Hospital and teaching laboratories handle test tubes by the dozen. They need a bench rack that keeps 72 tubes upright, in order and easy to pick out. The same rack goes from bench to water bath, refrigerator, freezer and steam steriliser. It is carried full in two hands, rinsed or machine-washed, and wiped with 70% ethanol. Water must run off it, and it must stay down in a bath when empty. Users label both ends and need to tell which corner holds the first place. Empty racks are stacked.

The tubes are round-bottomed glass, 16 × 100 mm (15.2 to 16.0 mm across, 9 g empty), some with caps up to 18 mm or a wrapped paper label 0.2 mm thick. They must drop home under their own weight.

We are a labware firm with moulding, thermoforming, machining, sheet-metal and assembly shops. Outside suppliers do toolmaking, wirework, extrusion, rubber and glass.

| Item | Target or limit |
|---|---|
| Tube holes (standard) | 16.3 to 17.5 mm clear, pitch 19.5 mm or more |
| Footprint (bath bay) | 280 × 140 mm at most |
| Tube showing above rack | 25 mm or more |
| Lean of a 16 mm tube | 4° at most |
| Empty mass | 250 g at most |
| Full load | 72 tubes of 25 g; sag 1 mm at most, standing or carried |
| 10 N down on any one tube, rack otherwise empty | must not tip |
| Label space, each end | 75 × 25 mm |
| Use | −40 to 80 °C |
| Steam | 121 °C, 20 minutes, empty on a flat tray |
| Volume | 60,000 a year |
| Works cost, tooling included | 3 euros |

## Design

**What the tubes ask for**

Seventy-two tubes of 25 g weigh 1.8 kg, or 18 N. The rack adds about 2 N, so two hands carry 20 N. An empty tube weighs only 0.09 N, so it must run free all the way down.

The bay narrows the choice of array. Eight rows of nine need about 153 mm across the holes alone, even at the least pitch and hole size. Five rows of fifteen need about 289 mm. Six rows of twelve fit, with no place left over.

I set the pitch at 20.4 mm and the openings at 17.5 mm square, which leaves 2.9 mm bars. With 3.5 mm outside the last openings, the rack measures 248.9 × 126.5 mm. At the least pitch the bars would be 2.0 mm wide. A bar that loses 1.1 mm to mould taper would then end at 0.9 mm.

A 16.3 mm hole would jam on a labelled tube, which measures 16.4 mm. Mine narrows to 17.4 mm at its lower edge and still leaves about 0.7 mm each side of a bare tube. The mouths are rounded 0.6 mm to lead the tube in. Even a labelled tube has 1 mm of play at the narrowest square, so as drawn it drops home. Caps of 18 mm leave 2.4 mm between upright tubes; on leaning ones they can touch.

**Block, wire or open frame**

A bored block is simple. At the least pitch and 50 mm deep it still holds about 590 cm³ of plastic, or 530 g in polypropylene, twice the mass limit.

Welded wire drains well and sinks. But each guiding tier has about 90 crossings to weld, and the labels need separate plates. That is hard to fit into 3 euros.

An open plastic frame remains. It could be clipped together from three plates and two ends, using simple moulds. That means five pieces to handle and joints that hold water. One moulding needs a dearer tool with slides. If the slides add 40,000 euros, that is 0.67 euro a rack in the first year alone. I choose the single moulding.

**Why there is a middle tier**

The top grid is only about 3 mm deep, so alone it would let a tube lean 15° on its way down. The centre of its round bottom, 57 mm below the grid, would swing 15 mm, more than half a pitch, and could land in the neighbouring place.

A second set of squares near half height stops this. Cross bars form its upper layer and long bars its lower layer. The worst place is a corner, where the tube can lean about 3.4° along the rack. Its bottom then lands less than 3 mm off centre.

The base has a 16 × 7 mm slot under each place. The round bottom sits on the two long edges, which centre it across the rack, and water drains through. The tip stays at least 3 mm above the bench. With the top at 72.1 mm, a tube shows 31 mm or more.

**A resin that sinks and stands steam**

Polypropylene is cheap and takes steam, but at 0.90 g/cm³ it floats, and common grades turn brittle in a freezer. Polycarbonate sinks but degrades in repeated steam. A polysulfone-type resin would suit every use. At an assumed 15 euros a kilogram, though, about 180 g costs 2.70 euros, nearly the whole allowance.

I choose acetal copolymer, at about 1.41 g/cm³. The 2 N rack still presses down with about 0.6 N under water. It suits hot baths, detergent and ethanol. Steam at 121 °C is near its limit, so the rack must lie flat until cool. Yellow is moulded in, so there is no coating to wear.

**Six directions of draw**

The mould opens across the width. Four slides draw out at the top, the bottom and both ends. This decides where everything may stand:

- The two halves fill the upper gap, so only the end panels and a centre strut stand there.
- The end slides fill the lower gap, so only four side posts and a second centre strut stand there.
- Cross bars lie along the halves' travel and thin from 3.1 mm at the centre to 2.0 mm at the sides.
- Long bars lie along the end slides' travel and thin from 2.9 to 2.2 mm at their top edge.
- Top openings widen upward and base slots widen downward.

Most faces have 0.5° or 1° of draft. The inner flanks of the side rails have only 0.25°, and the flanks of the long bars 0.16° at the top edge and 0.08° at the bottom, in draw-polished steel. At 0.5° the rail would leave only 0.25 mm beside a centred tube near mid-length.

The base thins from 2.9 mm at mid-length to 1.8 mm at the ends, inside its rim. A groove 1.5 mm deep cores each post.

Three gates on one long side feed the three tiers. Eleven ejector pins push on the opposite rail, each in line with a cross bar. Their 3.4 mm marks are sunk 0.25 mm.

**Carrying 18 N by the ends**

When the rack is lifted, load passes from the base through the posts and lower strut to the middle tier, then to the end panels. If the posts took it all, each would carry 4.5 N on about 16 mm², or 0.3 MPa in direct tension. Bending of the tiers matters more.

The middle cross bar therefore rises from 3.5 mm deep at the sides to 9.5 mm at the centre. For the same width, that section is (9.5/3.5)³, or 20 times, as stiff. The long bars deepen from 3.6 to 5.5 mm at mid-length. The upper strut brings the top grid into the work, with a 4 mm gusset under its middle bar.

Each end panel is 3.3 mm thick at its centre. Between its side notches it gives a label face 90.5 mm wide and about 32 mm high. The notches are 28 mm high and 18 mm deep, for fingers.

**Eleven feet**

Four long pads and two end studs would carry the rack, but the line between them passes 24 mm inside a corner tube. The rack's weight acts 97 mm inside that line, so 2 × 97/24 = 8 N on the tube would tip it. A stud in each corner puts every tube inside the feet.

A middle stud limits the base's sag. It is 0.3 mm short, so an empty rack can't rock on it. All the feet lie under openings, so they drop into an empty rack below and keep a stack from sliding.

Two dimples in the top rim, 1.6 mm across, mark the first place.

**From mould to bench**

Nothing is bought in and nothing is assembled. The cavity half leaves, the slides draw out and the pins strip the rack. The gates are trimmed by hand and the rack cools flat before gauging. In use it is set down first, then loaded from above.

**Check against the brief**

- **Holes and pitch:** pitch met, 20.4 mm. Holes are drawn 17.4 to 17.5 mm clear, right at the upper limit, so the openings must be drawn smaller by the moulding tolerance before release, and moulded racks are to be gauged.
- **Footprint:** met, 248.9 × 126.5 mm; the handles named below must fit within the 31 mm left along the bath bay.
- **Tube showing:** met, 31 mm at the end places, where it is least.
- **Lean:** met, about 3.4° for a 16 mm tube in a corner. A 15.2 mm tube there can reach about 4.7°.
- **Mass, and staying down:** met, 200 g and denser than water.
- **Sag:** standing, estimated at 0.4 mm; to be worked out for 80 °C too, where acetal is much less stiff, and to be tested. Carried full, missed: the estimate is 1.7 mm. Deeper tiers would cost plastic and openness. Even so, before release the base, side rails and long bars must be deepened until the worked sag is 1 mm or less, hot as well as cold. That and the handles must fit within the 50 g still free under the mass limit.
- **Tipping:** met; corner tubes stand 6 mm inside the centres of the corner studs.
- **Label space:** met, 90.5 × 32 mm.
- **−40 to 80 °C:** to be tested, above all for knocks when cold.
- **Steam:** to be tested over repeated cycles. Acetal is not a usual choice for autoclaved ware.
- **Volume:** one mould is planned for 60,000 a year; its cycle time is to be tested.
- **Cost:** not costed. The single piece, the acetal and the absence of assembly serve it, but resin, machine time, trimming and the mould's share must be added up before the tool is ordered.

Other weak spots remain. With the end rows full, fingertips get only about 4 mm of ledge before they meet glass. A full rack could slip from the hands, so the brief's two-handed carry is missed. Before release each end must gain an upright handle, gripped above the tubes and clear of a rack stacked on top. Its hold is to be tried with wet gloves, and the carried sag worked out with the hands there. The model doesn't yet have these handles, nor the deeper base, side rails and long bars. Knit lines form behind every opening, so the melt and mould must run hot. The dimples are small, so they are to be tried with users and enlarged if they are missed. Strong acids and long soaks in bleach attack acetal; the instructions must rule them out.

design.py (build123d, millimetres) builds the pieces and their assembly, and ends with product, the parts list, where each made piece names the folder of its shop programs. Its other words: bodies: what moves as one, the first standing still; joints: a tree, each at 0 in the pose drawn; loose: taken away before the rest moves; stops: copies that meet at the end of a range; order: each copy with the way it comes from, and how far; show: about six seconds of the product at work; tube: a soft hose that may be pinched shut; prop: only held or worked on; carries: the load of its use; yearly: how many are made in a year; spec: the ratings, loads, sizes and flows of such a product.

FILE: design.py
"""One-piece, three-tier rack for 72 test tubes of 16 mm. X runs across it, Y along it."""
from math import radians, sqrt, tan

from build123d import *


LENGTH, WIDTH, HEIGHT = 248.9, 126.5, 72.1
END, SIDE = LENGTH / 2, WIDTH / 2
CORNER, EDGE_R = 2.3, 0.5  # cut corners; round on the rims and cross bars
COLUMNS, ROWS, PITCH = 6, 12, 20.4
DRAFT, SLIDE_DRAFT = 1, 0.5  # degrees: usual, and along the long draws
GUIDE_DRAFT = 0.25  # on the draw-polished flanks of the rails and posts, where more would pinch the tubes
RISE, TAPER, GUIDE_TAPER = (tan(radians(angle)) for angle in (DRAFT, SLIDE_DRAFT, GUIDE_DRAFT))

# Top grid
GRID_T = 3.3  # at the long edges
RIM_W, RIM_H = 3.3, 0.5  # the rim stands proud of the bars
DOT_D, DOT_DEPTH = 1.6, 0.3
OPENING, OPENING_R, LEAD_IN = 17.5, 1, 0.6  # 16x100 tube hole: 16.3 to 17.5, pitch 19.5 or more
GUSSET_T, GUSSET_H = 1, 4  # thickness at its ends; depth at the centre

# End panels
PANEL_T, PANEL_W = 3.3, 90.5  # thickness at the centre; width between the notches
NOTCH_Z, NOTCH_H, NOTCH_R = 52.7, 28, 3

# Middle tier
TIER_Z = 34  # where its two layers of bars meet, at the centre
CROSS_W, CROSS_H, CROSS_END_R = 2, 3.5, 3  # cross bars, at their ends
SPINE_H = 9.5  # the middle cross bar rises to this at the centre
LONG_W, LONG_TIP_W, LONG_H = 2.2, 1.5, 3.6  # long bars, at their ends
LONG_MID_W = PITCH - OPENING  # at their widest they hide under the top grid's bars, so what enters above passes here
LONG_MID_H = 5.5  # their depth at mid-length
RAIL_W, RAIL_H = 3, 4.7  # side rails; the width is that at their ends
MARK_D, MARK_DEPTH = 3.4, 0.25  # marks of the ejector pins, which push the rack off across its width

# Posts and centre strut
POST_Y, POST_W, POST_R = 83.7, 7, 2
GROOVE_Z, GROOVE_W, GROOVE_H, GROOVE_R, GROOVE_DEPTH, GROOVE_DRAFT = 17.3, 4.6, 24.5, 2, 1.5, 10
STRUT_W, STRUT_T, STRUT_DRAFT = 7, 2.5, 5  # its cross-shaped section, whose arms taper outward
STRUT_R, FLARE_R, FLARE_SINK = 1, 3, 0.1  # radius between its arms; they flare, and run out just inside each tier

# Base
BASE_T, MARGIN = 2, 4.5  # thickness at the ends, with the rim below; width of the strips along the long edges
SLOT_L, SLOT_W, SLOT_R = 16, 7, 2.5
LIP_W, LIP_H = 3.5, 0.2  # rim round the underside
FOOT_H, FOOT_DRAFT = 2, 3  # feet, which also drop into the openings of an empty rack below
PAD_X, PAD_Y, PAD_L, PAD_W = 57.5, 3.5 * PITCH, 16, 2.6
STUD_D, STUD_X, STUD_Y = 3.5, 4, 118.5  # with a stud in each corner, every tube stands inside the feet
STUD_GAP = 0.3  # the middle stud bears only under load, so the empty rack can't rock on it

# One of the user's tubes, 16 x 100 with a round bottom, empty; no part of the product
TUBE_D, TUBE_L, TUBE_WALL, TUBE_GRAMS, TUBE_LIFT = 16, 100, 0.8, 9, 75
TUBE_X, TUBE_Y = 2.5 * PITCH, -2.5 * PITCH


def slope(z, across=0.0, along=0.0):
    """A plane at height z over the origin, rising by so much per mm in X and in Y."""
    return Plane((0, 0, z), z_dir=(-across, -along, 1))


def flank(y):
    """X of the inner face of a rail and its posts."""
    return SIDE - RAIL_W - (END - y) * GUIDE_TAPER


# The drafted faces of one quarter: each gap opens the way that its slide draws out.
BASE_Z = FOOT_H + BASE_T + END * TAPER
BASE_TOP = slope(BASE_Z, along=-TAPER)
MARGIN_TOP = slope(BASE_Z + (SIDE - MARGIN) * RISE, -RISE, -TAPER)
RAIL_BOTTOM = slope(TIER_Z - RAIL_H - 2 * SIDE * RISE, RISE, RISE)
TIER = slope(TIER_Z, -RISE, RISE)
GRID_BOTTOM = slope(HEIGHT - GRID_T - SIDE * TAPER, across=TAPER)
GUSSET_BOTTOM = slope(GRID_BOTTOM.origin.Z - GUSSET_H, across=TAPER + GUSSET_H / flank(0))
FLOOR, GRID_TOP = slope(FOOT_H), slope(HEIGHT - RIM_H)
PLATE_Z = FOOT_H + LIP_H

QUARTER = [(0, 0), (SIDE, 0), (SIDE, END), (0, END)]
PLACES = [((i + 0.5) * PITCH, (j + 0.5) * PITCH) for i in range(COLUMNS // 2) for j in range(ROWS // 2)]
BAR_YS = [(j - ROWS / 2) * PITCH for j in range(1, ROWS)]
MARKS = [(y, TIER_Z + (abs(y) - SIDE) * RISE - RAIL_H / 2) for y in BAR_YS]


def slab(plan, bottom, *tops):
    """An upright prism on the corner points of plan, between sloping planes."""
    with BuildPart() as part:
        with BuildSketch():
            Polygon(*plan, align=None)
        extrude(amount=2 * HEIGHT, both=True)
        split(bisect_by=bottom, keep=Keep.TOP)
        for top in tops:
            split(bisect_by=top, keep=Keep.BOTTOM)
    return part.part


def cross_plan(end_w):
    """Plan of half a bar that runs across the rack and thins toward the side."""
    root_w = end_w + 2 * SIDE * TAPER
    return [(0, -root_w / 2), (SIDE, -end_w / 2), (SIDE, end_w / 2), (0, root_w / 2)]


def cross_bar(centre_h):
    """Half a bar of the middle tier's upper layer, rounded down onto the rail."""
    top = slope(TIER_Z + centre_h, -RISE - (centre_h - CROSS_H) / SIDE)
    with BuildPart() as bar:
        add(slab(cross_plan(CROSS_W), TIER, top))
        fillet(bar.faces().sort_by(Axis.X)[-1].edges().sort_by(Axis.Z)[-1], CROSS_END_R)
        long_edges = bar.edges().sort_by(SortBy.LENGTH)[-4:]
        fillet(long_edges.sort_by(Axis.Z)[-2:], EDGE_R)
    return bar.part


def long_bar(x):
    """Half a bar of the middle tier's lower layer, which thins toward its end."""
    with BuildPart() as bar:
        for y, width, depth in ((0, LONG_MID_W, LONG_MID_H), (END, LONG_W, LONG_H)):
            z = TIER_Z + (y - x) * RISE
            root, tip = width / 2, (width - (LONG_W - LONG_TIP_W) * depth / LONG_H) / 2
            with BuildSketch(Plane.XZ.offset(-y)):
                Polygon((x - tip, z - depth), (x + tip, z - depth),
                        (x + root, z - root * RISE), (x - root, z + root * RISE), align=None)
        loft(ruled=True)
    return bar.part


def end_panel():
    """Half a label panel, with the finger notch in its edge."""
    plan = [(0, END - PANEL_T), (SIDE, END - PANEL_T + SIDE * TAPER), (SIDE, END), (0, END)]
    low, high, flare = NOTCH_Z - NOTCH_H / 2, NOTCH_Z + NOTCH_H / 2, (SIDE - PANEL_W / 2) * RISE
    with BuildPart() as panel:
        add(slab(plan, TIER, GRID_BOTTOM))
        with BuildSketch(Plane.XZ.offset(-END)) as notch:
            Polygon((PANEL_W / 2, low), (SIDE, low - flare), (SIDE, high + flare), (PANEL_W / 2, high), align=None)
            fillet(notch.vertices().group_by(Axis.X)[0], NOTCH_R)
        extrude(amount=PANEL_T, mode=Mode.SUBTRACT)
    return panel.part


def base_and_rail():
    """A quarter of the base, with the post that stands on it and the rail that this carries."""
    near, far, lean = POST_Y - POST_W / 2, POST_Y + POST_W / 2, (SIDE - flank(POST_Y)) * RISE
    with BuildPart() as frame:
        add(slab(QUARTER, FLOOR, BASE_TOP, MARGIN_TOP))
        add(slab([(flank(0), 0), (SIDE, 0), (SIDE, END), (flank(END), END)], RAIL_BOTTOM, TIER))
        add(slab([(flank(near), near), (SIDE, near + lean), (SIDE, far - lean), (flank(far), far)], FLOOR, TIER))
        roots = frame.edges().filter_by_position(Axis.Y, near - 1, far + 1)
        fillet(roots.filter_by(lambda edge: abs(edge.tangent_at().X) > 0.9), POST_R)
        with BuildSketch(Plane.YZ.offset(SIDE)):
            with Locations((POST_Y, GROOVE_Z)):
                RectangleRounded(GROOVE_W, GROOVE_H, GROOVE_R)
        extrude(amount=-GROOVE_DEPTH, taper=GROOVE_DRAFT, mode=Mode.SUBTRACT)
        with BuildSketch(Plane.XY.offset(FOOT_H)):
            Rectangle(WIDTH - 2 * LIP_W, LENGTH - 2 * LIP_W)
        extrude(amount=LIP_H, taper=FOOT_DRAFT, mode=Mode.SUBTRACT)
        with BuildSketch(Plane.XY.offset(PLATE_Z)):  # each slot's long edges seat a tube's round bottom
            with Locations(PLACES):
                RectangleRounded(SLOT_W, SLOT_L, SLOT_R)
        extrude(amount=2 * BASE_T, taper=DRAFT, mode=Mode.SUBTRACT)
    return frame.part


def envelope():
    """A quarter of the outside: cut corners, and drafted, rounded rims on the top grid and the base."""
    with BuildPart() as body:
        with BuildSketch(Plane.XY.offset(FOOT_H + BASE_T / 2)) as outline:
            Rectangle(WIDTH, LENGTH)
            chamfer(outline.vertices(), CORNER)
        extrude(amount=HEIGHT - GRID_T - FOOT_H - BASE_T / 2)
        extrude(body.faces().sort_by(Axis.Z)[-1], GRID_T, taper=DRAFT)
        extrude(body.faces().sort_by(Axis.Z)[0], BASE_T / 2, taper=DRAFT)
        levels = body.edges().group_by(Axis.Z)
        fillet(levels[0] + levels[-1], EDGE_R)
        split(bisect_by=Plane.YZ, keep=Keep.TOP)
        split(bisect_by=Plane.XZ, keep=Keep.BOTTOM)
    return body.part


def top_grid():
    """A quarter of the top tier: square openings with rounded mouths."""
    with BuildPart() as grid:
        add(slab(QUARTER, GRID_BOTTOM, GRID_TOP))
        with BuildSketch(Plane.XY.offset(HEIGHT - RIM_H)):
            with Locations(PLACES):
                RectangleRounded(OPENING, OPENING, OPENING_R)
        extrude(amount=-2 * GRID_T, taper=DRAFT, mode=Mode.SUBTRACT)
        mouths = grid.faces().sort_by(Axis.Z)[-1].inner_wires()
        fillet([edge for mouth in mouths for edge in mouth.edges()], LEAD_IN)
    return grid.part


def top_rim():
    """The raised rim round the top tier."""
    with BuildPart() as rim:
        with BuildSketch(Plane.XY.offset(HEIGHT)):
            Rectangle(WIDTH, LENGTH)
            RectangleRounded(WIDTH - 2 * RIM_W, LENGTH - 2 * RIM_W, OPENING_R, mode=Mode.SUBTRACT)
        extrude(amount=-GRID_T / 2)
        fillet(rim.faces().sort_by(Axis.Z)[-1].inner_wires()[0].edges(), EDGE_R)
    return rim.part


def strut():
    """A quarter of the centre strut, which ties the three tiers together."""
    root, reach = STRUT_T / 2, STRUT_W / 2 + FLARE_R
    tip = root - (reach - root) * tan(radians(STRUT_DRAFT))
    spine_z = TIER_Z + SPINE_H - reach * (RISE + (SPINE_H - CROSS_H) / SIDE)
    across = [(BASE_Z, TIER_Z), (spine_z, GUSSET_BOTTOM.origin.Z + reach * GUSSET_H / flank(0))]
    along = [(BASE_Z, TIER_Z - LONG_MID_H + reach * RISE), (TIER_Z, GRID_BOTTOM.origin.Z)]
    with BuildPart() as column:
        with BuildSketch(Plane.XY.offset(FOOT_H + BASE_T)) as section:
            Polygon((0, 0), (reach, 0), (reach, tip), (root, root), (tip, reach), (0, reach), align=None)
            fillet(section.vertices().sort_by_distance((root, root))[0], STRUT_R)
        extrude(amount=HEIGHT - GRID_T - FOOT_H - BASE_T)
        for plane, arc, gaps in ((Plane.XZ, 45, across), (Plane.YZ, -45, along)):
            with BuildSketch(plane):
                for low, high in gaps:
                    with Locations(((STRUT_W + PITCH) / 2, (low + high) / 2)):
                        RectangleRounded(PITCH, high - low + 2 * FLARE_SINK, FLARE_R)
            revolve(axis=Axis.Z, revolution_arc=arc, mode=Mode.SUBTRACT)
    return column.part


def make_rack():
    with BuildPart() as rack:
        # One quarter: base, middle tier, panel, top grid with its rim and gusset, strut
        add(base_and_rail())
        add([long_bar(i * PITCH) for i in range(COLUMNS // 2)])
        with Locations([(0, y, y * RISE) for y in BAR_YS if y > 0]):
            add(cross_bar(CROSS_H))
        add([cross_bar(SPINE_H), end_panel(), top_grid()])
        add([top_rim(), slab(cross_plan(GUSSET_T), GUSSET_BOTTOM, GRID_BOTTOM), strut()])
        add(envelope(), mode=Mode.INTERSECT)
        mirror(about=Plane.YZ)
        mirror(about=Plane.XZ)

        # Feet: four pads, and studs in the corners, at the ends and in the middle
        with BuildSketch(Plane.XY.offset(PLATE_Z)):
            with GridLocations(2 * PAD_X, 2 * PAD_Y, 2, 2):
                SlotOverall(PAD_L, PAD_W, rotation=90)
            with GridLocations(2 * PAD_X, 2 * STUD_Y, 2, 2):
                Circle(STUD_D / 2)
            with Locations((STUD_X, -STUD_Y), (-STUD_X, STUD_Y)):
                Circle(STUD_D / 2)
        extrude(amount=-PLATE_Z, taper=FOOT_DRAFT)
        with BuildSketch(Plane.XY.offset(PLATE_Z)):
            with Locations((STUD_X, PITCH / 2)):
                Circle(STUD_D / 2)
        extrude(amount=STUD_GAP - PLATE_Z, taper=FOOT_DRAFT)

        # Ejector marks on the right rail, one under each cross bar
        with BuildSketch(Plane.YZ.offset(SIDE)):
            with Locations(MARKS):
                Circle(MARK_D / 2)
        extrude(amount=-MARK_DEPTH, mode=Mode.SUBTRACT)

        # Dimples beside place A1, in the far left corner
        x, y = PLACES[-1]
        with BuildSketch(Plane.XY.offset(HEIGHT)):
            with Locations((-x, END - RIM_W / 2), (RIM_W / 2 - SIDE, y)):
                Circle(DOT_D / 2)
        extrude(amount=-DOT_DEPTH, taper=DRAFT, mode=Mode.SUBTRACT)
    return rack.part


def make_tube():
    with BuildPart() as tube:
        for radius, mode in ((TUBE_D / 2, Mode.ADD), (TUBE_D / 2 - TUBE_WALL, Mode.SUBTRACT)):
            with BuildSketch(Plane.XZ):
                with BuildLine():
                    Polyline((radius, 0), (radius, TUBE_L - TUBE_D / 2), (0, TUBE_L - TUBE_D / 2), (0, -radius))
                    CenterArc((0, 0), radius, -90, 90)
                make_face()
            revolve(axis=Axis.Z, mode=mode)
    return tube.part


# The centre of the tube's round bottom, as it sits on the edges of its slot
SEAT_Z = BASE_Z - abs(TUBE_Y) * TAPER
TUBE_Z = SEAT_Z + sqrt((TUBE_D / 2) ** 2 - (SLOT_W / 2 - (SEAT_Z - PLATE_Z) * RISE) ** 2)

if __name__ == "__main__":
    rack, tube = make_rack(), make_tube()
    assembly = Compound(children=[
        Location((0, 0, 0)) * rack,  # Rack-1
        Location((TUBE_X, TUBE_Y, TUBE_Z)) * tube,  # Test tube-1
    ])

WEIGHT = round(TUBE_GRAMS * 0.00981, 2)  # N; the tube runs free, so this is all that the hand feels
GRIP = [TUBE_X, TUBE_Y, HEIGHT + 22]
product = {
    "name": "Test tube rack, 72 places for 16 mm tubes",
    "yearly": 60000,
    "pieces": {
        "Rack": {"folder": "rack", "material": "acetal (POM)", "finish": "#f3e566 plastic"},
        "Test tube": {"bought": "test tube 16 x 100", "material": "borosilicate glass 3.3", "finish": "clear",
                      "grams": TUBE_GRAMS, "prop": True},
    },
    "bodies": {"rack": ["Rack-1"], "tube": ["Test tube-1"]},
    # The tube can also turn, and lean about 3 degrees in its play; only its way in and out is a joint
    "joints": [{"name": "tube", "type": "slide", "on": "rack", "moves": "tube", "at": [TUBE_X, TUBE_Y, TUBE_Z],
                "axis": [0, 0, 1], "range": [0, TUBE_LIFT], "loose": True}],
    "stops": [{"joint": "tube", "at": 0, "between": ["Test tube-1", "Rack-1"]}],
    "order": [{"put": ["Rack-1"]}, {"put": ["Test tube-1"], "from": [0, 0, 1], "travel": TUBE_LIFT}],
    "show": [{"move": {"tube": TUBE_LIFT}, "seconds": 3}, {"move": {"tube": 0}, "seconds": 3}],
    "carries": [{"on": ["Rack-1"], "newtons": 18}],  # 72 filled tubes of 25 g, which stand on the base
    "spec": {
        "size": [WIDTH, LENGTH, HEIGHT], "grams": 200,  # the rack alone; its nominal mass
        "mates": [["Rack-1", "16x100 hole"]],
        # Wetted by bath, spills and steam; the sample stays in its tube. The lower limit is assumed
        "wetted": ["Rack-1"], "meets": ["water", "ethanol", "autoclave"], "range_c": [-40, 121],
        "celsius": [-40, 121], "drop_mm": 900,
        "acts": [
            {"act": "tube into hole", "joint": "tube", "from": TUBE_LIFT, "to": 0, "grip": "Test tube-1", "at": GRIP,
             "hold": "Rack-1", "by": [["Test tube-1", "Rack-1"]], "curve": [[TUBE_LIFT, -WEIGHT], [0, -WEIGHT]], "source": "worked"},
            {"act": "tube from hole", "joint": "tube", "from": 0, "to": TUBE_LIFT, "grip": "Test tube-1", "at": GRIP,
             "hold": "Rack-1", "by": [["Test tube-1", "Rack-1"]], "curve": [[0, WEIGHT], [TUBE_LIFT, WEIGHT]], "source": "worked"},
            {"act": "lift", "mate": "bench", "from": 0, "to": 100, "grip": "Rack-1", "at": [0, -END, NOTCH_Z],
             "by": ["weight"], "curve": [[0, 0], [1, 2], [100, 2]], "source": "worked"},
        ],
    },
}
